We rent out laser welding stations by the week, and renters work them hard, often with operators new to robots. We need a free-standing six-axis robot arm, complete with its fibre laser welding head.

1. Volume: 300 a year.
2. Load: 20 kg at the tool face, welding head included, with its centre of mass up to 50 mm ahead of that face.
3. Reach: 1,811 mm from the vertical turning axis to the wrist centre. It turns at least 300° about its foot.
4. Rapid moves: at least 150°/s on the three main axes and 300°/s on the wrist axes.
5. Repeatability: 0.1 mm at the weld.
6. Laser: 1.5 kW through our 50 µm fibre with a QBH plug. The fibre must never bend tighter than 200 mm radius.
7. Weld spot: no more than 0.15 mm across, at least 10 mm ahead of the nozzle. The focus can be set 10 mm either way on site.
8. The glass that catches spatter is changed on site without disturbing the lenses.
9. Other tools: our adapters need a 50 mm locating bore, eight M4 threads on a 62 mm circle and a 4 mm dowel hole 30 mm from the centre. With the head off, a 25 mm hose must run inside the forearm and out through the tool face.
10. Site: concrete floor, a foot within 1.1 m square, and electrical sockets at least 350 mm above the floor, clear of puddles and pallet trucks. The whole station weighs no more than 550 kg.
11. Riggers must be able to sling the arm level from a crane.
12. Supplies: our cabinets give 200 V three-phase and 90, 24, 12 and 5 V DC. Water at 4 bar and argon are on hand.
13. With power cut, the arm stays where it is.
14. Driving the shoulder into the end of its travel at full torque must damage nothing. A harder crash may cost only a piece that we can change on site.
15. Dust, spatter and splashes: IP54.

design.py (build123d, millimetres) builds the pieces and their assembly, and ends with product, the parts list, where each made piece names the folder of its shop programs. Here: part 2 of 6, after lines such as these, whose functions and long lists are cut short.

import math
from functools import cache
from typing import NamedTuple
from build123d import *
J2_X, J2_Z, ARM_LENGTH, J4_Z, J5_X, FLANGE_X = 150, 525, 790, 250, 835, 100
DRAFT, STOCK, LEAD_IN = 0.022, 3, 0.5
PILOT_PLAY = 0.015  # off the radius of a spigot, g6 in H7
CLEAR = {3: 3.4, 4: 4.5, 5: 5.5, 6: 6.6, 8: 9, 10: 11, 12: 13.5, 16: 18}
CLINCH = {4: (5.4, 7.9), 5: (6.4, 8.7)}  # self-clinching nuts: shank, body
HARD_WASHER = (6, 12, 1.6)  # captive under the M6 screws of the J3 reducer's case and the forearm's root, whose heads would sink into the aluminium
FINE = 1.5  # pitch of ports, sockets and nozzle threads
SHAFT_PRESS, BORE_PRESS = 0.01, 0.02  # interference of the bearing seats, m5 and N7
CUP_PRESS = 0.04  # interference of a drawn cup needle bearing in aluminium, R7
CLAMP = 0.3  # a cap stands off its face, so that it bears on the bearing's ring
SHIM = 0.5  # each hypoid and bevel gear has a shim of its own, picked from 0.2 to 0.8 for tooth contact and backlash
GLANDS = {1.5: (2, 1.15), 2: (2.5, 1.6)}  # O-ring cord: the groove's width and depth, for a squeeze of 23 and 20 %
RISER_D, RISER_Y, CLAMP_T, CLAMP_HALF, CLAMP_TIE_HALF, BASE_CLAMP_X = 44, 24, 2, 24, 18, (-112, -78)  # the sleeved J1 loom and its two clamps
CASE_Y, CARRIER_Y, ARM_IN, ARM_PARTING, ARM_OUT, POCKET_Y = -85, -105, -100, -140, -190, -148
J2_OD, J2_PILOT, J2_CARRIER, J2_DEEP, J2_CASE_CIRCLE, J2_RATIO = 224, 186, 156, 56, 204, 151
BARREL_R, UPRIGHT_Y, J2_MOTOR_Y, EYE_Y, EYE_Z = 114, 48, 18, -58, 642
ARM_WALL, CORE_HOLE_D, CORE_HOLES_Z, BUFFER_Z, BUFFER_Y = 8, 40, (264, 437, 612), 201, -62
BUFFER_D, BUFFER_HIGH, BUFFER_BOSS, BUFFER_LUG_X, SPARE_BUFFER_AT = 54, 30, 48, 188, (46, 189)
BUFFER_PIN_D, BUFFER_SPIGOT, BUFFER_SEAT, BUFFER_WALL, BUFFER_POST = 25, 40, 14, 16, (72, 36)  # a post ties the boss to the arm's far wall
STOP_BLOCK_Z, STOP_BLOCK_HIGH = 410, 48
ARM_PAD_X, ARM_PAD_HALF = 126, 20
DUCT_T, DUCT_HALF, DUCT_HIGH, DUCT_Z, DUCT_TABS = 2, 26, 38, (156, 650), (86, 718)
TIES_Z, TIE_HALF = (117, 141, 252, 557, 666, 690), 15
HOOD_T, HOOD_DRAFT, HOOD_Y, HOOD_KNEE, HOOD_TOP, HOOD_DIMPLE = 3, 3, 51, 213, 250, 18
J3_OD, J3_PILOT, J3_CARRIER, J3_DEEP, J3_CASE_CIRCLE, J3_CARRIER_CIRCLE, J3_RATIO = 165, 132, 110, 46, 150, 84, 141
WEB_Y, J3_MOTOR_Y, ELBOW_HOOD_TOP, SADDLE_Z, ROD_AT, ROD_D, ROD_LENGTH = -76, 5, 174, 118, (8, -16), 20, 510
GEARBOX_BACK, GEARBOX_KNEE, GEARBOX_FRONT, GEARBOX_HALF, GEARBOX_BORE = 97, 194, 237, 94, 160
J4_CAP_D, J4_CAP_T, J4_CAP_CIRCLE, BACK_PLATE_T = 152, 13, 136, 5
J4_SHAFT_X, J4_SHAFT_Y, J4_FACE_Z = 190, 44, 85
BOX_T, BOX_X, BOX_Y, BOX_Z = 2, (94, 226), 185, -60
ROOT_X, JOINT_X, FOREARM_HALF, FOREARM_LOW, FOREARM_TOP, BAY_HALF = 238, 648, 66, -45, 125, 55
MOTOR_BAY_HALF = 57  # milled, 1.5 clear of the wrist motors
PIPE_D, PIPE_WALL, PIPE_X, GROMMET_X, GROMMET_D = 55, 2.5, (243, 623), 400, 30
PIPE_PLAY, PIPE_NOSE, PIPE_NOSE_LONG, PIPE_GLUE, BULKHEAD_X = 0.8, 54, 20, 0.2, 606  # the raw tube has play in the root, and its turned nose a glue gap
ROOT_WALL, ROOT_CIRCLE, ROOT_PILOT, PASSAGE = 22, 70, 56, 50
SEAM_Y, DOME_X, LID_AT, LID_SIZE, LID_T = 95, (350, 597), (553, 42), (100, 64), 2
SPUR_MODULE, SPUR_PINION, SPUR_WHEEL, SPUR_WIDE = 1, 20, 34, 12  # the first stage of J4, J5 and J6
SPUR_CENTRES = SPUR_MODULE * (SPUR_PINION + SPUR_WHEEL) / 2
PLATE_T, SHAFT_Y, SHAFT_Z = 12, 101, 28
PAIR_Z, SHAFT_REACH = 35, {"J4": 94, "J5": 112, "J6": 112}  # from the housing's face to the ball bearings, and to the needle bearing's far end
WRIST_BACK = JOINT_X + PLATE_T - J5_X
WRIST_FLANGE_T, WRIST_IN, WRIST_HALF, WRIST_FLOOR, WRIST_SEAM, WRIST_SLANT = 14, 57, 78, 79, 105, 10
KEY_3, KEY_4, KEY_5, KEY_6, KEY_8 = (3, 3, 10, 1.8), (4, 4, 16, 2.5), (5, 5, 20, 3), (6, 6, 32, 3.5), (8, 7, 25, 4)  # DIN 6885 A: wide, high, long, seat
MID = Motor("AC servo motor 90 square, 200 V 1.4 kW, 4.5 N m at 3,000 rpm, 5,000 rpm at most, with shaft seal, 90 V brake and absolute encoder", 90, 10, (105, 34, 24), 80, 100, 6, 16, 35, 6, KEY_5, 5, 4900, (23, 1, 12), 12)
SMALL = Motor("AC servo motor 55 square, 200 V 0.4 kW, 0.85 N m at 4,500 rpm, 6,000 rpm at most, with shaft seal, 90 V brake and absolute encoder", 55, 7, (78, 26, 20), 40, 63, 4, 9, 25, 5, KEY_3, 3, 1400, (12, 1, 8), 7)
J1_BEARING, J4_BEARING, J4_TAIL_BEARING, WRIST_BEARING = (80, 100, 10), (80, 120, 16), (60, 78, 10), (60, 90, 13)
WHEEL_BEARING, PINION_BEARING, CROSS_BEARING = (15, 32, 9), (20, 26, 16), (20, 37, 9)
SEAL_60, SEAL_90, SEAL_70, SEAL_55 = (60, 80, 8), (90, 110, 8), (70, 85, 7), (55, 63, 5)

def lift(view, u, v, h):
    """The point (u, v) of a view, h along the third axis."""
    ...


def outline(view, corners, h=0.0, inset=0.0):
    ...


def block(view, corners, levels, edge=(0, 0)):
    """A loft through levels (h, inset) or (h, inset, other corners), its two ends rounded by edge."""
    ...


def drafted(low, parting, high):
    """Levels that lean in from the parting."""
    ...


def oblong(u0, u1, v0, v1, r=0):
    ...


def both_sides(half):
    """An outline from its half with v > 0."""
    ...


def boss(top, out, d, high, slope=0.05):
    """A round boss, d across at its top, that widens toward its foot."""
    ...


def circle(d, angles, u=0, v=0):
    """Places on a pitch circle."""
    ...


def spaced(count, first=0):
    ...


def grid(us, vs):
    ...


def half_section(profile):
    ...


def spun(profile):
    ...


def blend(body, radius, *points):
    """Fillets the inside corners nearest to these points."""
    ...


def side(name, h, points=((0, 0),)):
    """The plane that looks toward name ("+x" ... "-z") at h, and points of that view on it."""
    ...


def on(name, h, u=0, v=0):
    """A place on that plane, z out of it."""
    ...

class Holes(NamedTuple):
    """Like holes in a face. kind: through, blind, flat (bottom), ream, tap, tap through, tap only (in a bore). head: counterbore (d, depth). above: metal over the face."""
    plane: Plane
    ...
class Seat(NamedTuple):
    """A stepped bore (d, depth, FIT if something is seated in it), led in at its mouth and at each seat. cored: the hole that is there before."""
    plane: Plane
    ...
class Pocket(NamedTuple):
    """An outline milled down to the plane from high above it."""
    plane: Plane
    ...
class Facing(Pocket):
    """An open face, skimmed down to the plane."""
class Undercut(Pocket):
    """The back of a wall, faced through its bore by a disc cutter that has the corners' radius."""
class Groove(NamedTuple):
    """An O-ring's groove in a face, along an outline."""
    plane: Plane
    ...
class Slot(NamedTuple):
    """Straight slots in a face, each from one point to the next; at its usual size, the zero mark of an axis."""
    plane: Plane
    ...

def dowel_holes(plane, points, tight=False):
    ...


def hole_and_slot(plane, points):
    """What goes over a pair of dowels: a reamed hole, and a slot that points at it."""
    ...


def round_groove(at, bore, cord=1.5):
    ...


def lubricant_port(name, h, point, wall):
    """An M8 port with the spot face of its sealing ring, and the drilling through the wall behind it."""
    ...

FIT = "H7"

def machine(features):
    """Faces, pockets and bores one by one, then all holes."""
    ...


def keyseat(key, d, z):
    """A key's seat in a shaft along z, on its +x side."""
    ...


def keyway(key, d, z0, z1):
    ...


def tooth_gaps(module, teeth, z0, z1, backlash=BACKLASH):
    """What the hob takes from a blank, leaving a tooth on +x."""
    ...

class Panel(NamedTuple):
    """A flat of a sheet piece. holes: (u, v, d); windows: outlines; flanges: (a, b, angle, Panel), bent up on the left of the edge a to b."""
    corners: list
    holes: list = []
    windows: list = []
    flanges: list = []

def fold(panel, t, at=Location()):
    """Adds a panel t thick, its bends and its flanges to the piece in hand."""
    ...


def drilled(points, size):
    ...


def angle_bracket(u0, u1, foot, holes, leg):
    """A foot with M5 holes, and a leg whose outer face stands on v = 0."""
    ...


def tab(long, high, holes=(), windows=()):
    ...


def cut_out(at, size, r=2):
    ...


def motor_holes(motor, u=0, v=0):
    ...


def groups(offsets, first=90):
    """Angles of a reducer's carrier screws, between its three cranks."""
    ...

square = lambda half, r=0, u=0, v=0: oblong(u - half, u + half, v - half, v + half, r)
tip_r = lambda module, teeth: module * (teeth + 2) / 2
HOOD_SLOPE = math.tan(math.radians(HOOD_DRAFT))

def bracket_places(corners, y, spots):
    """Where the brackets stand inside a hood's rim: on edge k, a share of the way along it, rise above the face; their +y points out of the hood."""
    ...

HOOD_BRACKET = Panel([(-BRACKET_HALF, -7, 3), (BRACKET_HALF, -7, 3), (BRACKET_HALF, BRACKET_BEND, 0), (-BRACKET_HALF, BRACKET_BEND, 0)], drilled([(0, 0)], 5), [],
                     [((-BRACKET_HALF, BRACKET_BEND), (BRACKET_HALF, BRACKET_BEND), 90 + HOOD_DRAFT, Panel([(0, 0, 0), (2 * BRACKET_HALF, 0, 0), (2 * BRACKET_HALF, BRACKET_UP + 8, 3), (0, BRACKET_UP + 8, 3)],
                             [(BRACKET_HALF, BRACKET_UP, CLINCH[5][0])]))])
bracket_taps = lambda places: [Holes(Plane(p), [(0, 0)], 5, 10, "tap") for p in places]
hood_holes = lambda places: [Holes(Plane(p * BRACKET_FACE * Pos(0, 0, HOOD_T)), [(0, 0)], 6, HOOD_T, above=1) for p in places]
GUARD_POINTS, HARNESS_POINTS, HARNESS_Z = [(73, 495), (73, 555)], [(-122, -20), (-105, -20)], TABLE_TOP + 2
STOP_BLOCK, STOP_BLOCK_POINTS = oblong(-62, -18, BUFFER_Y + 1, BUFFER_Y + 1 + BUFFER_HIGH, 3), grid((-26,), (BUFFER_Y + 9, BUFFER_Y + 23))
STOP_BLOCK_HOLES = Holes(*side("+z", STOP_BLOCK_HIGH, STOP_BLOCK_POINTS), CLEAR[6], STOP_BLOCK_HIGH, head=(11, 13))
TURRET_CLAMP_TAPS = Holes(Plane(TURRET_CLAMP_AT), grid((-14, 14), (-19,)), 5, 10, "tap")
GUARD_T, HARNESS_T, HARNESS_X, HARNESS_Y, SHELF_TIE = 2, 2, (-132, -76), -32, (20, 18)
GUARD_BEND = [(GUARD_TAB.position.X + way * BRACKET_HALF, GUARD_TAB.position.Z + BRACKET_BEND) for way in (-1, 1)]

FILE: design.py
GUARD_RELIEFS = [corner for (u, v), way in zip(GUARD_BEND[::-1], (1, -1)) for corner in [(u + way * GUARD_T, 644, 0), (u + way * GUARD_T, v - 3, 0), (u, v - 3, 0), (u, v, 0)][::way]]
MOTOR_GUARD = Panel([(-108, 458, 4), (14, 458, 4), (22, 482, 4), (80, 482, 4), (80, 620, 4), (44, 644, 20), *GUARD_RELIEFS, (-46, 644, 24), (-82, 608, 28), (-82, 535, 20)], drilled(GUARD_POINTS, 4), [],
                    [(*GUARD_BEND, -90 - HOOD_DRAFT, HOOD_BRACKET.flanges[0][3])])
tie_slots = lambda u, vs: [oblong(u + way * TIE_HALF - 1.5, u + way * TIE_HALF + 1.5, v - 3, v + 3, 0.5) for v in vs for way in (-1, 1)]
# The bracket stands inboard of the lower arm's plane, and its shelf leads the loom down under the arm's sweep.
HARNESS_WIDE = HARNESS_X[1] - HARNESS_X[0]
HARNESS_SHELF = ((0, 31), (HARNESS_WIDE, 31), -135, tab(HARNESS_WIDE, 30, [], tie_slots(SHELF_TIE[0], SHELF_TIE[1:])))
HARNESS_BRACKET = Panel([(HARNESS_X[0], HARNESS_Y, 0), (HARNESS_X[1], HARNESS_Y, 0), (HARNESS_X[1], -9, 8), (HARNESS_X[0], -9, 8)], drilled(HARNESS_POINTS, 6), [],
                        [(*grid(HARNESS_X[::-1], (HARNESS_Y,)), 90, Panel(oblong(0, HARNESS_WIDE, 0, HARNESS_SHELF[0][1]), flanges=[HARNESS_SHELF]))])
TURRET_CLAMP_TIES = grid((CLAMP_HALF,), (8, 19))
TURRET_CLAMP = angle_bracket(-CLAMP_HALF, CLAMP_HALF, 28, TURRET_CLAMP_TAPS.points, tab(2 * CLAMP_HALF, 27, [],
                             [cut_out((u + way * CLAMP_TIE_HALF, v), (3, 9), 0.5) for u, v in TURRET_CLAMP_TIES for way in (-1, 1)]))


def make_turret_loom_clamp():
    with BuildPart() as clamp:
        fold(TURRET_CLAMP, CLAMP_T)
    return clamp.part


def make_j2_stop_block():
    with BuildPart() as stop:
        extrude(outline("xy", STOP_BLOCK), STOP_BLOCK_HIGH, dir=(0, 0, 1))
        machine([STOP_BLOCK_HOLES])
    return stop.part


def make_motor_guard():
    with BuildPart() as guard:
        fold(MOTOR_GUARD, GUARD_T)
    return guard.part


def make_harness_bracket():
    with BuildPart() as bracket:
        fold(HARNESS_BRACKET, HARNESS_T)
    return bracket.part


# ================================================================ lower arm
ARM_HALF = [(122, -122, 121), (122, 40, 122), (85, 150, 260), (80, 440, 2000), (82, ARM_LENGTH + 82, 81)]
ARM = ARM_HALF + [(-u, v, r) for u, v, r in ARM_HALF[::-1]]
ARM_DISH = oblong(-38, 38, ARM_LENGTH - 54, ARM_LENGTH + 38, 30)  # sunk in the outer face, over J3
J2_CARRIER_POINTS = circle(124, groups((-30, -10, 10, 30), 30)) + circle(72, groups((0,), 30))
J3_CARRIER_POINTS = circle(J3_CARRIER_CIRCLE, groups((-33, -11, 11, 33)))
GREASE_POINTS = circle(124, (210, 330))
DUCT_POINTS = grid((-44, 44), (204, 604))
J2_CARRIER_HOLES = Holes(*side("-y", POCKET_Y - 2, J2_CARRIER_POINTS), CLEAR[10], CARRIER_Y - POCKET_Y + 2, head=(19, 2), above=2)
GREASE_TAPS = Holes(*side("-y", POCKET_Y - 16, GREASE_POINTS), 8, 14, "tap", (18, 1), 2)
DUCT_TAPS = Holes(*side("-y", ARM_OUT, DUCT_POINTS), 8, ARM_WALL, "tap through", above=1)
BUFFER_SOCKET = Seat(*side("+y", BUFFER_Y, [(0, BUFFER_Z)]), [(BUFFER_PIN_D, BUFFER_SPIGOT, FIT)])
BUFFER_TAP = Holes(*side("+y", BUFFER_Y - BUFFER_SPIGOT, [(0, BUFFER_Z)]), 12, 20, "tap")
ARM_EARTH_AT = (12, 350)  # under the cable cover
ARM_EARTH_TAP = Holes(*side("-y", ARM_OUT, [ARM_EARTH_AT]), 5, ARM_WALL, "tap through", (18, 1), 1)
J3_GREASE_POINT, J3_GREASE_Y = circle(J3_CARRIER_CIRCLE, (160,))[0], -122  # the old grease of J3 leaves through its carrier and the arm's back
J3_GREASE_WAY = Holes(*side("+y", CARRIER_Y, [(J3_GREASE_POINT[0], ARM_LENGTH + J3_GREASE_POINT[1])]), 6.5, CARRIER_Y - J3_GREASE_Y + 4, "blind")
J3_OUTLET = lubricant_port("-x", -81, (J3_GREASE_Y, ARM_LENGTH + J3_GREASE_POINT[1]), 41)
BRACKET_HOLES = [Holes(*side(name, y, grid((-44, 44), (224, 584))), CLEAR[6], wall + 3) for name, y, wall in (("-y", ARM_OUT, ARM_WALL), ("+y", ARM_IN - 2, BUFFER_WALL))]  # for a hose bracket's through bolts
GREASE_WAYS = Holes(*side("+y", CARRIER_Y, GREASE_POINTS), 6.5, 32, "blind", (12.5, GLANDS[2][1]))
J3_CARRIER_GROOVES = [round_groove(on("+y", CARRIER_Y, 0, ARM_LENGTH), bore, 2) for bore in (62, 98)]
LOWER_ARM_CUTS = [
    Facing(*side("+y", BUFFER_Y, square(32, 0, 0, BUFFER_Z)), STOCK + 1),
    Facing(*side("+y", ARM_IN, oblong(-114, ARM_PAD_X + 4, -114, 114)), STOCK + 1),
    Facing(*side("+y", ARM_IN, square(82, 0, 0, ARM_LENGTH)), STOCK + 1),
    Seat(*side("+y", ARM_IN), [(J2_CARRIER, ARM_IN - CARRIER_Y, FIT)]),
    Seat(*side("+y", ARM_IN, [(0, ARM_LENGTH)]), [(J3_CARRIER, ARM_IN - CARRIER_Y, FIT)]),
    Holes(*side("+y", CARRIER_Y, [(u, ARM_LENGTH + v) for u, v in J3_CARRIER_POINTS]), 8, 17, "tap"),
    Pocket(*side("+y", ARM_PARTING - 1, oblong(ARM_PAD_X, ARM_PAD_X + 26, -40, 40, 11)), ARM_IN - ARM_PARTING + 1),  # the gate is milled off the pad
    Slot(*side("+y", ARM_IN, [(J2_OD / 2, 0), (ARM_PAD_X, 0)])), Slot(*side("+y", ARM_IN - 2, [(0, ARM_LENGTH - J3_OD / 2 - z) for z in (0, 14)])),
    BUFFER_SOCKET, J3_GREASE_WAY,
    BUFFER_TAP, Holes(*side("+y", ARM_IN + 9, [SPARE_BUFFER_AT]), 12, BUFFER_WALL + 12, "tap through", above=1),  # for a second buffer
    J2_CARRIER_HOLES, GREASE_TAPS, Holes(GREASE_TAPS.plane, GREASE_TAPS.points, 6.5, 30, "blind"), GREASE_WAYS,
    DUCT_TAPS, ARM_EARTH_TAP, *J3_CARRIER_GROOVES, *J3_OUTLET,
]


def buffer_boss():
    """It stands on z = 0, in a wide blend."""
    high = BUFFER_Y + STOCK - ARM_IN + 2
    foot = BUFFER_BOSS / 2 + high * DRAFT
    with BuildPart() as body:
        revolve(outline("xz", [(0, -2, 0), (foot + 8, -2, 0), (foot + 8, -0.5, 0), (foot, 0.5, 8), (BUFFER_BOSS / 2, high, 0), (0, high, 0)]), Axis.Z)
    return body.part


@cache
def lower_arm_body():
    with BuildPart() as body:
        add(block("xz", ARM, [(ARM_OUT, 20), (ARM_OUT + 30, 0.5), (ARM_PARTING, 0), (ARM_IN - 2, 1)], (6, 8)))
        add(block("xz", [(-88, -88, 87), (88, -88, 87), (88, 72, 14), (-88, 72, 14)], [(ARM_OUT - 1, 0), (POCKET_Y - 2, 4)], (0, 5)), mode=Mode.SUBTRACT)
        add([boss((u, POCKET_Y - 16, v), (0, -1, 0), 26, 16) for u, v in GREASE_POINTS])
        add([boss((0, ARM_IN + STOCK, z), (0, 1, 0), d, 8) for z, d in ((0, J2_OD - 2), (ARM_LENGTH, J3_CARRIER + 32))])
        add(boss(lift("xz", *SPARE_BUFFER_AT, ARM_IN + 9), (0, 1, 0), 26, 14))
        fillet(body.edges().filter_by(GeomType.CIRCLE).filter_by(lambda e: e.is_closed and e.radius < 40 and round(e.center().Y) in (ARM_IN - 2, POCKET_Y - 2)), 3)
        add(on("+y", ARM_IN - 2, 0, BUFFER_Z) * buffer_boss())
        add(block("xz", ARM_DISH, [(ARM_OUT - 1, 0), (ARM_OUT + 3, 2)]), mode=Mode.SUBTRACT)
        rib = block("xz", oblong(-7, math.hypot(*GREASE_POINTS[0]), -7, 7, 5), [(POCKET_Y - 10, 0.5), (POCKET_Y, 0)], (2, 0))
        add([Rot(0, -math.degrees(math.atan2(v, u)), 0) * rib for u, v in GREASE_POINTS])  # from the hub's middle to each grease boss
        add(block("xz", oblong(100, ARM_PAD_X + 2, -ARM_PAD_HALF, ARM_PAD_HALF, 3), drafted(ARM_PARTING, ARM_PARTING, ARM_IN + STOCK - 1)))  # the pad of J2's zero mark runs on to the parting
    return body.part


@cache
def lower_arm_core():
    """The arm's hollow, held by prints through the round holes of its inner face"""
    back = ARM_OUT + ARM_WALL
    room = lambda z, half, y: (z, 0, [(18 - half, back, 6), (half - 18, back, 6), (half, back + 26, 6), (half, y, 6), (-half, y, 6), (-half, back + 26, 6)])
    front = ARM_IN - 2 - ARM_WALL
    with BuildPart() as core:
        thick = front + ARM_WALL - BUFFER_WALL
        add(block("xy", None, [room(88, 88, front - 14), room(160, 76, thick), room(228, 75, thick), room(256, 74, front), room(440, 71, front), room(700, 72, front), room(730, 72, front - 24),
                               room(812, 68, front - 24), room(848, 38, front - 24)], (4, 4)))
        add(block("xz", cut_out((0, BUFFER_Z), BUFFER_POST, 17), [(ARM_OUT, 7), (ARM_IN, 0)]), mode=Mode.SUBTRACT)
        fillet(core.edges(Select.LAST).filter_by(Plane.XZ), 5)
        add([boss((0, ARM_IN + 30, z), (0, 1, 0), CORE_HOLE_D - 1.5, 70, DRAFT) for z in (*CORE_HOLES_Z, ARM_LENGTH)])
    return core.part


def make_lower_arm():
    with BuildPart() as arm:
        add(lower_arm_body())
        add(lower_arm_core(), mode=Mode.SUBTRACT)
        machine(LOWER_ARM_CUTS + BRACKET_HOLES)
    return arm.part


BUFFER_PIN = [(CLEAR[12] / 2, -BUFFER_SPIGOT), (BUFFER_PIN_D / 2 - PILOT_PLAY, -BUFFER_SPIGOT, 0.5), (BUFFER_PIN_D / 2 - PILOT_PLAY, BUFFER_HIGH - 2, 1), (9.5, BUFFER_HIGH - 2), (9.5, BUFFER_SEAT), (CLEAR[12] / 2, BUFFER_SEAT)]


def make_buffer_pin():
    """It takes the buffer's side blow deep into the boss, and is the stop's weakest piece."""
    with BuildPart() as pin:
        revolve(half_section(BUFFER_PIN), Axis.Z)
    return pin.part


def duct_wall(way):
    """One side of the cable cover, with its foot."""
    long, edge = DUCT_Z[1] - DUCT_Z[0], way * (DUCT_HALF - 2 * DUCT_T)
    a, b = DUCT_Z[::-way]
    across = DUCT_POINTS[-1][0] - DUCT_HALF - DUCT_T
    holes = [(abs(z - a), across, d) for (_, at), step in zip(DUCT_POINTS, (20, -20)) for z, d in ((at, CLEAR[8]), (at + step, 7))]
    foot = Panel([(0, 0, 0), (long, 0, 0), (long, 29, 5), (0, 29, 5)], holes)
    web = DUCT_HIGH - 4 * DUCT_T
    return (edge, a), (edge, b), -90, Panel(oblong(0, long, 0, web), flanges=[((0, web), (long, web), 90, foot)])


DUCT_EDGE = [(33, DUCT_TABS[0], 4), (33, DUCT_Z[0] - 8, 4), (DUCT_HALF - 2 * DUCT_T, DUCT_Z[0] - 3, 0), (DUCT_HALF - 2 * DUCT_T, DUCT_Z[1] + 3, 0), (33, DUCT_Z[1] + 8, 4), (33, DUCT_TABS[1], 4)]
CABLE_COVER = Panel(DUCT_EDGE + [(-u, v, r) for u, v, r in DUCT_EDGE[::-1]], [(u, v, 4) for u, v in grid((-25, 25), (DUCT_TABS[0] + 10, DUCT_TABS[1] - 10))], tie_slots(0, TIES_Z), [duct_wall(1), duct_wall(-1)])


def make_cable_cover():
    with BuildPart() as cover:
        fold(CABLE_COVER, DUCT_T)
    return cover.part


# ================================================================ elbow casing
ELBOW_HOOD = [(-88, 45, 28), (-48, 84, 28), (24, 84, 28), (62, 45, 28), (96, -96, 28), (70, -137, 28), (-62, -137, 28), (-90, -95, 28)]
ELBOW_BRACKETS = bracket_places(ELBOW_HOOD, J3_MOTOR_Y, [(1, 0.66, 0), (3, 0.33, 0), (7, 0.68, 0)])
ELBOW_HOOD_PANEL = [(-6, 48, 16), (30, 85, 16), (66, 48, 26), (75, 10, 16), (10, -6, 16)]  # raised on the hood's front
ELBOW_HOOD_CUTS = [Pocket(*side("+x", 62, oblong(-24, 110, -68, -22, 11)), 30),  # open to the rim, so that the hood goes on over the J3 motor's leads
                   Holes(*side("+y", ELBOW_HOOD_TOP, [(0, -36)]), HOOD_DIMPLE, 0.5, "flat", above=1)]
J3_CASE_POINTS = circle(J3_CASE_CIRCLE, spaced(12, 15))
BACK_PLATE_POINTS = [(way * y, z) for way in (-1, 1) for y, z in ((32, 84), (84, 34), (81, -42))]
J4_PLATE_POINTS, J4_DOWEL_POINTS = grid((-24, 24), (-12, 66)), [(-26, 27), (26, 27)]  # from the side shaft's axis
from_j4_shaft = lambda points: [(J4_SHAFT_X + u, J4_SHAFT_Y + v) for u, v in points]
TRAY_POINTS, SADDLE_POINTS = [(112, -40), (112, 48)], [(-32, -42), (0, -52)]
WEB_WINDOW = [(100, -26, 8), (130, -26, 8), (164, 20, 8), (146, 36, 8), (100, 36, 8)]
LOCK_RING_THREAD, LOCK_RING_Z, SPUR_ROOM = (36, FINE), (21, 28), 20
PAIR_END = PAIR_Z + 2 * WHEEL_BEARING[2]


def shaft_seat(name, h, points, reach):
    """The bore of a hypoid pinion, cut in one set-up: spur wheel, lock ring, ball bearings with their shim, needle bearing; and the ring's thread."""
    steps = [(38, SPUR_ROOM), (LOCK_RING_THREAD[0] - FINE, PAIR_Z - 1.5), (WHEEL_BEARING[1], PAIR_END + SHIM, FIT), (29, reach - PINION_BEARING[2] - LEAD_IN), (PINION_BEARING[1] - CUP_PRESS, reach, FIT), (22, reach + 20)]
    return [Seat(*side(name, h, points), steps), Holes(*side(name, h + SPUR_ROOM, points), LOCK_RING_THREAD[0], 10.5, "tap only", fine=LOCK_RING_THREAD[1])]


J4_SHAFT_SEAT = shaft_seat("-z", J4_FACE_Z, from_j4_shaft([(0, 0)]), SHAFT_REACH["J4"])
# The J3 case screws carry the torque by friction. They are tightened to 13 kN each, on hardened washers, in wells that end behind the reducer's seat
J3_CASE_WELLS = Holes(*side("+y", J3_MOTOR_Y, J3_CASE_POINTS), HARD_WASHER[1] + 1, 34, "flat")
J3_MOTOR_TAPS = Holes(*side("+y", J3_MOTOR_Y, motor_holes(MID)), 6, 14, "tap")
TRAY_TAPS = Holes(*side("+y", J3_MOTOR_Y, TRAY_POINTS), 5, 10, "tap")
J4_CAP_TAPS = Holes(*side("+x", GEARBOX_FRONT - J4_CAP_T - CLAMP, circle(J4_CAP_CIRCLE, spaced(12, 15), 0, J4_Z)), 5, 11, "tap")

BACK_PLATE_TAPS = Holes(*side("-x", GEARBOX_BACK, [(y, J4_Z + z) for y, z in BACK_PLATE_POINTS]), 5, 13, "tap")
J4_PLATE_TAPS = Holes(*side("-z", J4_FACE_Z, from_j4_shaft(J4_PLATE_POINTS)), 5, 12, "tap")
J4_DOWELS = dowel_holes(*side("-z", J4_FACE_Z, from_j4_shaft(J4_DOWEL_POINTS)), tight=True)
SADDLE_TAPS = Holes(*side("+z", SADDLE_Z, SADDLE_POINTS), 8, 17, "tap")
WEB_HOLE = Holes(*side("-y", WEB_Y, [(108, 54)]), 22, 28, above=1)  # the web's core sand is cleared here
WEB_PAD, WEB_PAD_Y, WEB_PAD_POINTS, SADDLE_LUG, FLANK_BOSS = [(66, -8, 4), (136, 6, 5), (130, 32, 5), (60, 18, 4)], WEB_Y - 3, [(123, 16), (154, 18)], (-26, 118), (115, 171)
LOOM_PLATE_X, LOOM_PLATE_TIE, LOOM_PLATE_T = 114, 141, 2
LOOM_PLATE_POINTS = grid((107,), (172, 192))
LOOM_PLATE_TAPS = Holes(*side("+y", GEARBOX_HALF + 1, LOOM_PLATE_POINTS), 5, 10, "tap", above=1)
J3_INLET, J4_DRAIN = lubricant_port("-z", -94, (0, -28), 36), lubricant_port("+y", 148, (J4_SHAFT_X, 96), 45)
SIGHT_TAP = Holes(*side("+y", GEARBOX_HALF + 5, [(178, J4_Z + 8)]), 20, 24, "tap through", (28, 2), 1, FINE)
FILLER_TAP = Holes(*side("+z", J4_Z + GEARBOX_HALF, [(180, 0)]), 8, 19, "tap through", (18, 2), 1)
ELBOW_CASING_CUTS = [
    Pocket(*side("+y", J3_MOTOR_Y, [(-110, -110, 11), (242, -110, 11), (242, 62, 11), (88, 62, 0), (88, 135, 11), (-110, 135, 11)]), STOCK + 1),
    Seat(*side("+y", J3_MOTOR_Y), [(MID.pilot, LEAD_IN)], cored=56),
    J3_CASE_WELLS, Holes(*side("+y", J3_MOTOR_Y - J3_CASE_WELLS.depth, J3_CASE_POINTS), CLEAR[6], 23), J3_MOTOR_TAPS, TRAY_TAPS, LOOM_PLATE_TAPS, *J4_DRAIN, *bracket_taps(ELBOW_BRACKETS),
    Facing(*side("-y", CASE_Y, square(88)), STOCK + 1),
    Seat(*side("-y", CASE_Y), [(J3_PILOT, J3_DEEP + 3, FIT)], cored=118),
    Seat(*side("-y", J3_MOTOR_Y - 25), [(MID.pilot, 26, FIT)], cored=56, lead=0),  # the motor's pilot, in line with the reducer's
    Holes(*side("-y", CASE_Y, J3_CASE_POINTS), CLEAR[6], 34), WEB_HOLE,
    Holes(*side("-y", WEB_Y, [(194, 71), (194, 92)]), 8, 14, "tap", above=1),  # for the user's brackets, as are the next
    Holes(*side("-y", WEB_PAD_Y, WEB_PAD_POINTS), 8, 14, "tap", above=1),
    *[Holes(*side("-y", y, [at]), 6, 7, "tap", above=1) for y, at in ((WEB_PAD_Y - 4, SADDLE_LUG), (CASE_Y, FLANK_BOSS))],
    Holes(*side("-y", -GEARBOX_HALF, [(118, J4_Z + 22), (118, J4_Z + 2)]), 6, 7, "tap", above=1),
    Holes(*side("+y", GEARBOX_HALF + 4, [(149, J4_Z + 7), (149, J4_Z - 38)]), 6, 10, "tap", above=1),
    SIGHT_TAP,
    Facing(*side("+x", GEARBOX_FRONT, square(90, 0, 0, J4_Z)), STOCK + 3),
    Seat(*side("+x", GEARBOX_FRONT, [(0, J4_Z)]), [(J4_CAP_D, J4_CAP_T + CLAMP, FIT), (J4_BEARING[1] + 2 * GLANDS[2][0], J4_CAP_T + GLANDS[2][1]),
                                                   (J4_BEARING[1], J4_CAP_T + J4_BEARING[2], FIT), (108, 42)], cored=98),
    J4_CAP_TAPS, Slot(*side("+x", GEARBOX_FRONT, [(0, J4_Z + J4_CAP_D / 2 + z) for z in (0, 10)])),
    Pocket(*side("-x", GEARBOX_BACK, oblong(-110, 110, 148, 360, 11)), STOCK + 2),
    Seat(*side("-x", GEARBOX_BACK, [(0, J4_Z)]), [(GEARBOX_BORE + 2 * GLANDS[2][0], GLANDS[2][1]), (GEARBOX_BORE, 6, FIT)], cored=150, lead=0),
    BACK_PLATE_TAPS,
    Pocket(*side("-z", J4_FACE_Z, oblong(124, 240, 18, 165, 11)), STOCK + 3),
    *J4_SHAFT_SEAT,
    Seat(*side("-z", J4_FACE_Z, from_j4_shaft([(0, SPUR_CENTRES)])), [(26, SPUR_ROOM)]),
    J4_PLATE_TAPS, J4_DOWELS, *J3_INLET,
    Pocket(*side("+z", SADDLE_Z, oblong(-70, 42, -69, 25, 11)), 13),
    SADDLE_TAPS, FILLER_TAP,
    Pocket(*side("+z", J4_Z + GEARBOX_HALF + 0.2, oblong(98, 180, -16, 16, 11)), STOCK),  # leaves the two pads on the roof
    Holes(*side("+z", J4_Z + GEARBOX_HALF + 2, grid((122, 156), (-24, 24))), 6, 8, "tap", above=1),
]


def gearbox_section(half, flat, waist):
    right = [(flat, J4_Z + half - 1, 6), (half, J4_Z + flat + 4, 6), (half, J4_Z - flat - 9, 6), (waist, 152, 6), (waist, 104, 6)]
    return [(0, J4_Z + half, 0), *right, (0, 102, 0), *[(-y, z, r) for y, z, r in right[::-1]]]


@cache
def elbow_casing_body():
    """The J3 flange, the web that carries the octagonal J4 gearbox, and the J4 motor's block."""
    back, front = GEARBOX_BACK - STOCK - 2, GEARBOX_FRONT + STOCK + 1
    with BuildPart() as body:
        add(block("yz", gearbox_section(GEARBOX_HALF, 36, 72), [(back - 1, 0), (GEARBOX_KNEE, 0), (front + 1, 0, gearbox_section(83, 33, 40))]))
        add(block("xz", [(back, 95, 3), (222, 95, 3), (222, 150, 8), (front, 166, 3), (front, 360, 3), (back, 360, 3)], drafted(-100, 0, 100)), mode=Mode.INTERSECT)
        add(block("xz", [(-50, SADDLE_Z + STOCK, 10), (-94, 55, 30), (-94, -42, 30), (-42, -94, 30), (70, -94, 30), (126, -62, 20), (229, 76, 8), (229, SADDLE_Z + STOCK, 8)],
                  drafted(WEB_Y, 0, J3_MOTOR_Y + STOCK), (4, 0)))
        add(boss((0, CASE_Y - STOCK, 0), (0, -1, 0), J3_OD + 4, 14))
        add(block("xz", None, [(0, 0, oblong(134, 226, J4_FACE_Z - 5, 148, 8)), (112, 0, oblong(137, 223.5, J4_FACE_Z - 2.5, 144, 8)), (148, 0, oblong(138, 222.5, J4_FACE_Z - 1.5, 120, 8))], (0, 3)))
        add(block("xz", oblong(110, 168, J4_Z + 80, J4_Z + GEARBOX_HALF + 2.5, 3), drafted(-33, 0, 33)))
        add(block("xz", oblong(140, 158, J4_Z - 47, J4_Z + 16, 8), drafted(80, 80, GEARBOX_HALF + 4)))
        add(boss((178, GEARBOX_HALF + 5, J4_Z + 8), (0, 1, 0), 34, 14))
        add(block("xz", oblong(118, 166, 152, 186, 8), [(74, 2), (100, 0)], (4, 0)), mode=Mode.SUBTRACT)
        blend(body, 4, (0, WEB_Y, -J3_OD / 2 - 3), (back, -36, SADDLE_Z + 2), (135, 37, 103), (169, 72, 145))
        add(block("xz", WEB_PAD, [(WEB_PAD_Y, 1), (WEB_Y + 1, 0)]))
        add([boss(lift("xz", *at, y), (0, -1, 0), 20, high, slope) for at, y, high, slope in ((WEB_PAD_POINTS[1], WEB_PAD_Y, 4, 0.3), (FLANK_BOSS, CASE_Y, 14, 0.1), (SADDLE_LUG, WEB_PAD_Y - 4, 4 - WEB_PAD_Y, DRAFT))])
        add(block("xz", oblong(GEARBOX_BACK - 2, 117, 156, 202, 4), drafted(68, 68, GEARBOX_HALF + 1)))  # the pad of the loom plate
    return body.part


@cache
def elbow_casing_core():
    """The oil room and the spur gears' room of J4, the hollow of the web, and the reducer's room of J3"""
    with BuildPart() as cores:
        add(on("+x", 0, 0, J4_Z) * spun([(0, 50), (77, 50), (77, 203, 4), (50, 203), (50, 280), (0, 280)]))
        add(on("-y", CASE_Y) * spun([(0, -120), (28, -120), (30, -66, 3), (61, -66, 6), (63, 0), (61, 35), (0, 35)]))
        add(block("xz", WEB_WINDOW, drafted(-49, 0, 40), (4, 0)))
        add(block("xz", [(96, 10, 8), (156, 10, 8), (210, 82, 8), (210, 158, 8), (110, 158, 8), (110, 104, 8), (50, 104, 8), (50, 78, 8), (90, 44, 8)], drafted(-50, -8, -8), (4, 4)))
        add(block("xz", oblong(112, 162, 114, 156, 8), drafted(-20, 0, 60), (0, 4)))
        add(block("xy", oblong(J4_SHAFT_X - 17.5, J4_SHAFT_X + 17.5, J4_SHAFT_Y - 17.5, 106, 15), drafted(50, 50, J4_FACE_Z + SPUR_ROOM - STOCK), (0, 4)))
    return cores.part


def make_elbow_casing():
    with BuildPart() as casing:
        add(elbow_casing_body())
        add(elbow_casing_core(), mode=Mode.SUBTRACT)
        machine(ELBOW_CASING_CUTS)
    return casing.part


@cache
def elbow_hood_form(wall=0, past=0):
    rim = J3_MOTOR_Y + HOOD_Y - UPRIGHT_Y
    levels = lambda top: [(rim - past, wall - past * HOOD_SLOPE), (top - wall, wall + (top - wall - rim) * HOOD_SLOPE)]
    with BuildPart() as form:
        add(block("xz", ELBOW_HOOD, levels(ELBOW_HOOD_TOP), (0, 12 - wall)))
        add(block("xz", ELBOW_HOOD_PANEL, levels(ELBOW_HOOD_TOP - 13), (0, 5 - wall)))
    return form.part


def make_elbow_hood():
    with BuildPart() as hood:
        add(elbow_hood_form())
        add(elbow_hood_form(HOOD_T, 1), mode=Mode.SUBTRACT)
        machine(ELBOW_HOOD_CUTS + hood_holes(ELBOW_BRACKETS))
    return hood.part


# The junction box round the J4 motor: a tray on the casing, and a cover with the tool's socket and the gas outlet.
BOX_SCREWS_X, BOX_SCREW_Y, USER_PORTS, TOOL_SOCKET_CIRCLE = (120, 200), 165, [(118, 46, 22), (118, -6, 14)], 36
BOX_EDGES = (BOX_X[0] + 2 * BOX_T, BOX_X[1] - 2 * BOX_T, BOX_Z + 2 * BOX_T, J4_FACE_Z - 2 * BOX_T)
TRAY_X, TRAY_BEND = (BOX_EDGES[0] + 2, BOX_EDGES[1] - 2), BOX_Z + 3 * BOX_T
# The elbow's loop is tied to a tab of the tray, so that its flexing ends there, ahead of the casing's edge and the motors' plugs
TRAY_TOP, TAB_WIDE, TAB_LONG, TAB_ANGLE, TAB_RISE, TAB_NECK, TAB_TIES = 60, 42, 48, 60, 18, 6, (30, 41)  # the tab steps up to the loop where it is clear of the casing
TAB_EDGE, TAB_MIDDLE = [(0, 0, 0), (0, TAB_NECK, 4), (-TAB_RISE, TAB_NECK + TAB_RISE, 4), (-TAB_RISE, TAB_LONG, 4)], TAB_WIDE / 2 - TAB_RISE
TRAY_TAB = (*grid(TRAY_X[1:], (TRAY_TOP, TRAY_TOP - TAB_WIDE)), TAB_ANGLE, Panel([(u + TAB_WIDE, v, r) for u, v, r in TAB_EDGE] + TAB_EDGE[::-1], [], tie_slots(TAB_MIDDLE, TAB_TIES)))
JUNCTION_TRAY = Panel([(TRAY_X[0], TRAY_BEND, 0), (TRAY_X[1], TRAY_BEND, 0), (TRAY_X[1], TRAY_TOP, 0), (TRAY_X[0], TRAY_TOP, 4)], drilled(TRAY_POINTS, 5), [],
                      [((TRAY_X[1], TRAY_BEND), (TRAY_X[0], TRAY_BEND), -90, tab(TRAY_X[1] - TRAY_X[0], 168, [(TRAY_X[1] - x, BOX_SCREW_Y - J3_MOTOR_Y - 2 * BOX_T, CLINCH[4][0]) for x in BOX_SCREWS_X])), TRAY_TAB])


def junction_cover_panel():
    x0, x1, z0, z1 = BOX_EDGES
    screws = drilled([(x1 - 1 - x, BOX_Y - 2 * BOX_T - BOX_SCREW_Y) for x in BOX_SCREWS_X], 4)
    return Panel(oblong(*BOX_EDGES), USER_PORTS + drilled(circle(TOOL_SOCKET_CIRCLE, spaced(4, 45), *USER_PORTS[0][:2]), 3), [], [((x1 - 1, z0), (x0 + 1, z0), 90, tab(x1 - x0 - 2, 26, screws)), ((x0 + 1, z1), (x1 - 1, z1), 90, tab(x1 - x0 - 2, 30)),
                                                       ((x0, z0 + 1), (x0, z1 - 1), 90, tab(z1 - z0 - 2, 66)), ((x1, z1 - 1), (x1, z0 + 1), 90, tab(z1 - z0 - 2, 116))])


JUNCTION_COVER = junction_cover_panel()


def make_junction_tray():
    with BuildPart() as tray:
        fold(JUNCTION_TRAY, BOX_T)
    return tray.part


def make_junction_cover():
    with BuildPart() as cover:
        fold(JUNCTION_COVER, BOX_T)
    return cover.part


# The wrist motors' loom is tied to this plate on its way from the junction box to the J4 bore.
LOOM_PLATE = Panel([(LOOM_PLATE_X - 20, 133, 3), (LOOM_PLATE_X + 20, 133, 3), (LOOM_PLATE_X + 20, 150, 6), (120, 164, 6), (120, 200, 3), (LOOM_PLATE_X - 20, 200, 3)], drilled(LOOM_PLATE_POINTS, 5),
                   tie_slots(LOOM_PLATE_X, (LOOM_PLATE_TIE,)))


def make_loom_plate():
    with BuildPart() as plate:
        fold(LOOM_PLATE, LOOM_PLATE_T)
    return plate.part


ROD_FOOT_T, ROD_WALL, SLING_Z = 10, 3, ROD_LENGTH - 26
ROD_FOOT = Panel(oblong(-48, 38, -68, 2, 8), drilled(SADDLE_POINTS, 8) + [(*ROD_AT, 8)])
FIBRE_ROD_CUTS = [Holes(*side("+x", ROD_D / 2, [(0, SLING_Z)]), 6, ROD_D)]  # the fibre's sling is tied here


def make_rod_foot():
    with BuildPart() as foot:
        fold(ROD_FOOT, ROD_FOOT_T)
    return foot.part


def make_fibre_rod():
    with BuildPart() as rod:
        with BuildSketch():
            Circle(ROD_D / 2)
            Circle(ROD_D / 2 - ROD_WALL, mode=Mode.SUBTRACT)
        extrude(amount=ROD_LENGTH)
        machine(FIBRE_ROD_CUTS)
    return rod.part


# ================================================================ J4 gearbox; z of the round pieces is the elbow's x
J4_BEARING_X = GEARBOX_FRONT - J4_CAP_T - J4_BEARING[2]
J4_GEAR_X, J4_KEY_X, J4_NUT, J4_TAIL_X = 160, 182, (75, 2, 98, 13), 106  # lock nut KM15: thread, pitch, outside, wide
# The crossed roller bearing alone locates the spindle. The tail bearing is tight on it, and its outer ring slides in the back plate with room behind it.
J4_TAIL_SEAT, J4_TAIL_STEP, J4_TAIL_FLOAT = J4_TAIL_BEARING[0] + 2 * SHAFT_PRESS, J4_TAIL_X - 2, 1.5
J4_SPINDLE = [(PASSAGE / 2, 91, 1.5), (SEAL_60[0] / 2, 91, 1.5), (SEAL_60[0] / 2, J4_TAIL_STEP), (J4_TAIL_SEAT / 2, J4_TAIL_STEP), (J4_TAIL_SEAT / 2, J4_TAIL_X + 10), (33, J4_TAIL_X + 10), (33, 144),
              (J4_NUT[0] / 2, 144, 1.5), (J4_NUT[0] / 2, J4_GEAR_X + 4), (40, J4_GEAR_X + 4, 1), (40, J4_BEARING_X + 16),
              (45, J4_BEARING_X + 16, 0.5), (45, ROOT_X, 1.5), (ROOT_PILOT / 2 - 0.02, ROOT_X), (ROOT_PILOT / 2 - 0.02, ROOT_X + 4, 0.5), (PASSAGE / 2, ROOT_X + 4, 1)]
ROOT_POINTS = circle(ROOT_CIRCLE, spaced(8, 22.5))
ROOT_DOWEL = [(ROOT_CIRCLE / 2, 0)]
SPINDLE_DOWEL = dowel_holes(*side("+z", ROOT_X, ROOT_DOWEL), tight=True)
J4_SPINDLE_CUTS = [Holes(*side("+z", ROOT_X, ROOT_POINTS), 6, 13, "tap"), SPINDLE_DOWEL, keyseat(KEY_8, J4_BEARING[0], J4_KEY_X)]
J4_CAP = [(52, 0, 0.5), (J4_CAP_D / 2 - PILOT_PLAY, 0, 0.5), (J4_CAP_D / 2 - PILOT_PLAY, J4_CAP_T, 0.5), (SEAL_90[1] / 2, J4_CAP_T, 0.5), (SEAL_90[1] / 2, J4_CAP_T - SEAL_90[2]), (52, J4_CAP_T - SEAL_90[2])]
J4_CAP_HOLES = Holes(*side("+z", J4_CAP_T, circle(J4_CAP_CIRCLE, spaced(12, 15))), CLEAR[5], J4_CAP_T, head=(9.5, 6))
BACK_PLATE = [(way * y, z, 6) for way in (1, -1) for y, z in [(72, -98), (GEARBOX_HALF, -45), (GEARBOX_HALF, 40), (36, 93)][::way]]
BACK_PLATE_HIGH = J4_TAIL_X + J4_TAIL_BEARING[2] - GEARBOX_BACK
BACK_PLATE_BOSSES = [(96, BACK_PLATE_HIGH, 4), (GEARBOX_BORE - 2 * PILOT_PLAY, 4, 0)]  # d, top, foot
BACK_PLATE_CUTS = [Seat(*side("+z", BACK_PLATE_HIGH), [(J4_TAIL_BEARING[1] + 2 * PILOT_PLAY, J4_TAIL_BEARING[2] + J4_TAIL_FLOAT, FIT), (72, BACK_PLATE_HIGH)]),
                   Holes(*side("+z", 0, BACK_PLATE_POINTS), CLEAR[5], BACK_PLATE_T),
                   Seat(*side("-z", -BACK_PLATE_T), [(SEAL_60[1], SEAL_60[2] + 0.5, FIT)])]


def make_j4_spindle():
    with BuildPart() as spindle:
        revolve(half_section(J4_SPINDLE), Axis.Z)
        machine(J4_SPINDLE_CUTS)
    return spindle.part


def make_j4_bearing_cap():
    with BuildPart() as cap:
        revolve(half_section(J4_CAP), Axis.Z)
        machine([J4_CAP_HOLES])
    return cap.part


def make_back_plate():
    with BuildPart() as plate:
        extrude(outline("xy", BACK_PLATE), BACK_PLATE_T, dir=(0, 0, -1))
        for d, top, _ in BACK_PLATE_BOSSES:
            Cylinder(d / 2, top, align=(Align.CENTER, Align.CENTER, Align.MIN))
        machine(BACK_PLATE_CUTS)
    return plate.part


# ================================================================ first stage of J4, J5 and J6
# z runs along the side shaft from the housing's face; the motor plate lies below it.
# Shaft and hypoid pinion are one piece. A matched pair of 40 degree ball bearings, clamped on the shaft by a nut and in the housing by a ring, takes the thrust
# both ways (1.3 kN rated, 3.3 kN peak; the pair bears 14 kN), whatever the housing's warmth; a needle bearing stands right behind the teeth.
def drive_cuts(shafts, motors):
    return [Seat(*side("+z", 0, shafts), [(17, 6.5)]),
            Seat(*side("-z", -PLATE_T, motors), [(SMALL.pilot, 3, FIT), (24, PLATE_T + 0.5)]),
            Holes(*side("-z", -PLATE_T, [p for at in motors for p in motor_holes(SMALL, *at)]), 4, 6.5, "tap")]


J4_PLATE = oblong(-32, 32, -24, 74, 8)
J4_PLATE_GROOVE = Groove(*side("+z", 0, oblong(-21, 21, -21, 66, 21)))
J4_PLATE_CUTS = drive_cuts([(0, 0)], [(0, SPUR_CENTRES)]) + [J4_PLATE_GROOVE, Holes(*side("+z", 0, J4_PLATE_POINTS), CLEAR[5], PLATE_T), *hole_and_slot(*side("+z", 0, J4_DOWEL_POINTS))]
WHEEL_END, WHEEL_SEAT, PAIR_NUT = SPUR_WIDE + 2, 10, (15, 1, 25, 5)  # lock nut KM2
SPUR_WHEEL_BLANK = [(WHEEL_SEAT / 2, 0, 0.3), (7.5, 0), (7.5, 2, 0.6), (tip_r(SPUR_MODULE, SPUR_WHEEL), 2, 0.5), (tip_r(SPUR_MODULE, SPUR_WHEEL), WHEEL_END, 0.5), (WHEEL_SEAT / 2, WHEEL_END, 0.3)]
LOCK_RING = [(14, LOCK_RING_Z[0]), (LOCK_RING_THREAD[0] / 2, LOCK_RING_Z[0], 1), (LOCK_RING_THREAD[0] / 2, LOCK_RING_Z[1]), (15.8, LOCK_RING_Z[1]), (15.8, PAIR_Z, 0.3), (14, PAIR_Z)]
LOCK_RING_SLOTS = Slot(*side("-z", LOCK_RING_Z[0], [p for a in spaced(4) for d in (22, 42) for p in circle(d, (a,))]), 4, 2)  # for a pronged socket
PINION_END = SMALL.reach - SMALL.collar + 1
END_WASHER_D, END_WASHER_T = 12, 2  # hardened; each bridges the bore of a pinion or wheel and clamps it on its shoulder
MOTOR_PINION_BLANK = [(SMALL.shaft / 2, 0, 0.3), (8, 0, 0.3), (8, PINION_END - SPUR_WIDE - 1), (tip_r(SPUR_MODULE, SPUR_PINION), PINION_END - SPUR_WIDE - 1),
                      (tip_r(SPUR_MODULE, SPUR_PINION), PINION_END, 0.5), (SMALL.shaft / 2, PINION_END, 0.3)]


def make_j4_motor_plate():
    with BuildPart() as plate:
        extrude(outline("xy", J4_PLATE), PLATE_T, dir=(0, 0, -1))
        machine(J4_PLATE_CUTS)
    return plate.part


def make_bearing_lock_ring():
    with BuildPart() as ring:
        revolve(half_section(LOCK_RING), Axis.Z)
        machine([LOCK_RING_SLOTS])
    return ring.part


def make_spur_wheel():
    with BuildPart() as wheel:
        revolve(half_section(SPUR_WHEEL_BLANK), Axis.Z)
        add(tooth_gaps(SPUR_MODULE, SPUR_WHEEL, 0, WHEEL_END), mode=Mode.SUBTRACT)
        add(keyway(KEY_3, WHEEL_SEAT, 0, WHEEL_END), mode=Mode.SUBTRACT)
    return wheel.part


def make_motor_pinion():
    with BuildPart() as pinion:
        revolve(half_section(MOTOR_PINION_BLANK), Axis.Z)
        add(tooth_gaps(SPUR_MODULE, SPUR_PINION, 0, PINION_END), mode=Mode.SUBTRACT)
        add(keyway(KEY_3, SMALL.shaft, 0, PINION_END), mode=Mode.SUBTRACT)
    return pinion.part


# ================================================================ forearm
# The wrist sits on two dowels, with four screws from the front and a tie screw from behind, under the cover. Cover, lids and wrist go on with liquid gasket.
WRIST_SCREW_Y, WRIST_SCREW_Z = (36, 70), 62
WRIST_POINTS = grid(WRIST_SCREW_Y, (-WRIST_SCREW_Z, WRIST_SCREW_Z))
WRIST_DOWEL_POINTS, TIE_SCREW_POINT, COLLAR_X = grid((84,), (-WRIST_SCREW_Z, WRIST_SCREW_Z)), (111, 0), DOME_X[1] + 0.5
DOME_POINTS = grid((387, 455, 520, 588), (-60.5, 60.5)) + grid((359,), (-40, 40))
LID_POINTS, LID_RECESS = grid((-42, 42), (-24, 24)), cut_out(LID_AT, (LID_SIZE[0] + 1.5, LID_SIZE[1] + 1.5), 7.5)
LID = Panel(cut_out((0, 0), LID_SIZE, 7), drilled(LID_POINTS, 4))
ROOT_HOLES = Holes(*side("-x", ROOT_X, ROOT_POINTS), CLEAR[6], ROOT_WALL)
# The root screws are tightened to 10 kN each, which their hardened washers spread to 127 MPa on this machined face
ROOT_SEAT = Undercut(*side("-x", ROOT_X + ROOT_WALL + 6, [(*at, 25) for at in circle(87, spaced(8, 22.5))]), 6)
DOME_TAPS = Holes(*side("+y", SEAM_Y, DOME_POINTS), 4, 10, "tap")
LID_TAPS = [Holes(*side(name, way * (FOREARM_HALF - LID_T), [(LID_AT[0] + u, LID_AT[1] + v) for u, v in LID_POINTS]), 4, FOREARM_HALF - LID_T - BAY_HALF, "tap through") for name, way in (("+z", 1), ("-z", -1))]
BRIDGE_X, BRIDGE_T, BRIDGE_SCREWS = 440, 2, (-49.5, 49.5)  # the wrist motors' leads are tied here, beyond their twist in J4
LOOM_BRIDGE = Panel(oblong(-54, 54, -8, 8, 3), drilled(grid(BRIDGE_SCREWS, (0,)), 4), tie_slots(0, (0,)))
BRIDGE_TAPS = Holes(*side("+y", SEAM_Y, grid((BRIDGE_X,), BRIDGE_SCREWS)), 4, 7.5, "tap")
DRIVER_WAYS = Holes(*side("+x", JOINT_X, ROOT_POINTS), 12.5, JOINT_X - BULKHEAD_X + 2, "flat", (13, 31))  # each root screw goes in here on its bit; the motor plate shuts two, caps the rest
FOREARM_CUTS = [
    Facing(*side("-x", ROOT_X, oblong(-55, 80, -72, 72)), STOCK + 3),
    Seat(*side("-x", ROOT_X), [(ROOT_PILOT, 5, FIT), (PIPE_D + PIPE_PLAY, ROOT_WALL + STOCK + 1)], cored=42),
    ROOT_HOLES, ROOT_SEAT, dowel_holes(*side("-x", ROOT_X, ROOT_DOWEL)),
    Facing(*side("+x", JOINT_X, oblong(15, 130, -72, 72)), STOCK + 3),
    Holes(*side("+x", JOINT_X, WRIST_POINTS), 5, 16, "tap"),
    dowel_holes(*side("+x", JOINT_X, WRIST_DOWEL_POINTS)), Holes(*side("+x", JOINT_X, [TIE_SCREW_POINT]), 7, JOINT_X - COLLAR_X),
    Pocket(*side("+x", JOINT_X - 108, oblong(49, 99, -MOTOR_BAY_HALF, MOTOR_BAY_HALF, 11)), 108),  # beside the motors' cases
    Pocket(*side("+x", JOINT_X - 13, oblong(44.5, 103.5, -MOTOR_BAY_HALF, MOTOR_BAY_HALF, 5.5)), 13),  # and their flanges
    Seat(*side("+x", JOINT_X), [(PIPE_NOSE + PIPE_GLUE, JOINT_X - BULKHEAD_X)], cored=42, lead=0), DRIVER_WAYS,
    Pocket(*side("+y", SEAM_Y, oblong(DOME_X[0] - 30, DOME_X[1] + 0.5, -85, 85, 11)), FOREARM_TOP - SEAM_Y + 2),
    DOME_TAPS, BRIDGE_TAPS,
    *[Pocket(*side(name, way * h, corners), FOREARM_HALF + 1 - h) for name, way in (("+z", 1), ("-z", -1))
      for h, corners in ((FOREARM_HALF - LID_T, LID_RECESS), (BAY_HALF - 1, cut_out(LID_AT, (72, 44), 7.5)))],
    *LID_TAPS, Slot(*side("+z", FOREARM_HALF, [(ROOT_X, 0), (ROOT_X + 12, 0)])),
]


def forearm_section(x, top, shoulder, flat, low=FOREARM_LOW, half=FOREARM_HALF, crease=-6, keel=36):
    return x, 0, both_sides([(low - 1, 0, 0), (low, keel, 8), (crease, half, 8), (shoulder, half, 5), (top - 1, flat, 5), (top, 0, 0)])


@cache
def forearm_body():
    """An octagon that swells on the motors' side, and steps back under the wrist flange."""
    root, joint = ROOT_X - STOCK - 1, JOINT_X + STOCK + 1
    with BuildPart() as body:
        add(block("yz", None, [forearm_section(root - 1, 69, 38, 34), forearm_section(282, 70, 40, 34), forearm_section(312, 81, 58, 40), forearm_section(DOME_X[0], SEAM_Y + 5, 88, 54),
                               forearm_section(380, SEAM_Y + 5, SEAM_Y + 1, 60), forearm_section(DOME_X[1] - 12, SEAM_Y + 5, SEAM_Y + 1, 60),
                               forearm_section(DOME_X[1] - 2, FOREARM_TOP - 2, 100, 42), forearm_section(joint + 1, FOREARM_TOP + 1, 100, 42, half=FOREARM_HALF + 1)]))
        add(block("xy", [(root, -60, 3), (619, -60, 3), (631, 12, 4), (joint, 28, 3), (joint, 140, 3), (root, 140, 3)], drafted(-70, 0, 70)), mode=Mode.INTERSECT)
    return body.part


@cache
def forearm_core():
    """The hose passage and the motors' bay, with prints at the root, the cover and the wrist"""
    room = lambda x, top, shoulder, flat: forearm_section(x, top, shoulder, flat, FOREARM_LOW + 5.5, BAY_HALF, -10, 33)
    with BuildPart() as core:
        add(block("yz", None, [room(ROOT_X + ROOT_WALL + STOCK, 63, 39, 31), room(284, 64, 41, 31), room(DOME_X[0] + 10, 88, 76, 46), room(BULKHEAD_X, 88, 80, 48)]))
        add(boss((ROOT_X - 40, 0, 0), (-1, 0, 0), 44, 70, 0))
        add(block("xz", oblong(DOME_X[0] + 30, DOME_X[1] - 16, -44, 44, 12), [(70, 0), (SEAM_Y + 40, 0)]))
        add(block("yz", both_sides([(34, BAY_HALF + 0.2, 8), (101, BAY_HALF + 0.2, 3), (112, 40, 5), (112, 16, 4), (104.5, 8, 4)]), [(505, 0), (JOINT_X + 40, 0)]))
        add(on("+x", BULKHEAD_X) * spun([(0, -1), (33, -1), (PIPE_NOSE / 2 - STOCK, 8), (PIPE_NOSE / 2 - STOCK, JOINT_X + 40 - BULKHEAD_X), (0, JOINT_X + 40 - BULKHEAD_X)]))  # a funnel leads the pipe's nose in
    return core.part


def make_forearm():
    with BuildPart() as forearm:
        add(forearm_body())
        add(forearm_core(), mode=Mode.SUBTRACT)
        machine(FOREARM_CUTS)
    return forearm.part


# The hose passage is shut off from the motors by a pipe, bonded into the forearm's end walls
HOSE_PIPE = [(PIPE_D / 2 - PIPE_WALL, PIPE_X[0], 0.5), (PIPE_D / 2, PIPE_X[0]), (PIPE_D / 2, PIPE_X[1] - PIPE_NOSE_LONG - 1), (PIPE_NOSE / 2, PIPE_X[1] - PIPE_NOSE_LONG),
             (PIPE_NOSE / 2, PIPE_X[1], 1), (PIPE_D / 2 - PIPE_WALL, PIPE_X[1], 0.5)]
HOSE_PIPE_CUTS = [Holes(*side("+x", PIPE_D / 2, [(0, GROMMET_X)]), GROMMET_D, 9, "flat")]


def make_hose_pipe():
    with BuildPart() as pipe:
        revolve(half_section(HOSE_PIPE), Axis.Z)
        machine(HOSE_PIPE_CUTS)
    return pipe.part

def make_loom_bridge():
    with BuildPart() as bridge:
        fold(LOOM_BRIDGE, BRIDGE_T)
    return bridge.part


def make_forearm_lid():
    with BuildPart() as lid:
        fold(LID, LID_T)
    return lid.part


DOME_HOLES = Holes(*side("+y", SEAM_Y + 18, DOME_POINTS), CLEAR[4], 18, head=(12, 14))
DOME_END = Pocket(*side("+y", SEAM_Y - 1, oblong(DOME_X[1], DOME_X[1] + 26, -80, 80, 11)), FOREARM_TOP - SEAM_Y)  # the end that seals against the forearm's collar is milled with the screw holes
FOREARM_COVER_CUTS = [Facing(*side("-y", SEAM_Y, oblong(DOME_X[0] - 10, DOME_X[1] + 10, -75, 75)), STOCK + 1), DOME_HOLES, DOME_END]


def arch(x, top, flat, half, eave, foot=SEAM_Y - STOCK):
    return x, 0, both_sides([(foot, half, 0), (eave, half - 0.3, 3), (top, flat, 10)])


@cache
def forearm_cover_core():
    with BuildPart() as core:
        add(block("yz", None, [arch(366, SEAM_Y + 3, 30, 48, SEAM_Y), arch(404, 114, 39, BAY_HALF, 100), arch(DOME_X[1] + 20, FOREARM_TOP - 7, 40, BAY_HALF + 1, 101)]))
        add(block("xz", oblong(366, DOME_X[1] + 20, -48, 48), drafted(SEAM_Y - 25, SEAM_Y - STOCK, SEAM_Y - STOCK)))
    return core.part


@cache
def forearm_cover_body():
    """A dome that rises from the forearm's slope and is open toward the wrist."""
    low, end = SEAM_Y - STOCK, DOME_X[1] + STOCK
    with BuildPart() as body:
        add(block("yz", None, [arch(DOME_X[0] - 1, SEAM_Y + 5, 36, 58, SEAM_Y + 3), arch(380, 113, 40, FOREARM_HALF, 100), arch(400, 119, 42, FOREARM_HALF, 100),
                               arch(430, 121, 42, FOREARM_HALF, 100), arch(end + 1, FOREARM_TOP - 3, 42, FOREARM_HALF, 100)]))
        add(block("xz", oblong(DOME_X[0], end, -80, 80), drafted(low, low, 130)), mode=Mode.INTERSECT)
    return body.part


def make_forearm_cover():
    with BuildPart() as cover:
        add(forearm_cover_body())
        add(forearm_cover_core(), mode=Mode.SUBTRACT)
        machine(FOREARM_COVER_CUTS)
    return cover.part


# ================================================================ wrist, about the crossing of J4 and J5
WRIST_SHAFTS, WRIST_MOTORS = grid((SHAFT_Y,), (SHAFT_Z, -SHAFT_Z)), grid((SHAFT_Y - SPUR_CENTRES,), (SHAFT_Z, -SHAFT_Z))
WRIST_PLATE = both_sides([(25.5, FOREARM_HALF + 1, 4), (100, FOREARM_HALF + 1, 5), (FOREARM_TOP, 42, 5)])
WRIST_PLATE_GROOVE = Groove(*side("+z", 0, both_sides([(43.5, SHAFT_Z + 21, 12), (SHAFT_Y + 21, SHAFT_Z + 21, 21), (SHAFT_Y + 21, SHAFT_Z - 21, 21), (SHAFT_Y - 8, SHAFT_Z - 21, 6.5)])))
PLATE_SCREW_POINTS = grid((53, 96), (-60, 60))  # they keep the wrist shut when it is off the arm
WRIST_PLATE_HOLES = Holes(*side("-z", -PLATE_T, PLATE_SCREW_POINTS), CLEAR[4], PLATE_T, head=(8, 4.5))
WRIST_PLATE_CUTS = drive_cuts(WRIST_SHAFTS, WRIST_MOTORS) + [WRIST_PLATE_GROOVE, WRIST_PLATE_HOLES, Holes(*side("+z", 0, WRIST_POINTS), CLEAR[5], PLATE_T), Holes(*side("+z", 0, [TIE_SCREW_POINT]), CLEAR[6], PLATE_T),
                                                             Holes(*side("+z", 0, WRIST_DOWEL_POINTS), 4, PLATE_T + 0.5, "ream")]
WRIST_COVER_AT = Pos(0, WRIST_SEAM, 0) * Rot(0, 0, -WRIST_SLANT) * on("+y", 0)
WRIST_COVER_POINTS, RETAINER_POINTS = circle(146, spaced(8, 22.5)), circle(99, spaced(8))
WRIST_DOWELS = dowel_holes(*side("-x", WRIST_BACK, WRIST_DOWEL_POINTS), tight=True)
WRIST_SHAFT_SEATS = shaft_seat("-x", WRIST_BACK, WRIST_SHAFTS, SHAFT_REACH["J5"])
J5_SEAL_Y = WRIST_IN + 1.5
WRIST_HOLES = Holes(*side("-x", WRIST_BACK, WRIST_POINTS), CLEAR[5], WRIST_FLANGE_T + 2)
RETAINER_TAPS = Holes(*side("+y", WRIST_FLOOR - CLAMP, RETAINER_POINTS), 4, 9, "tap")
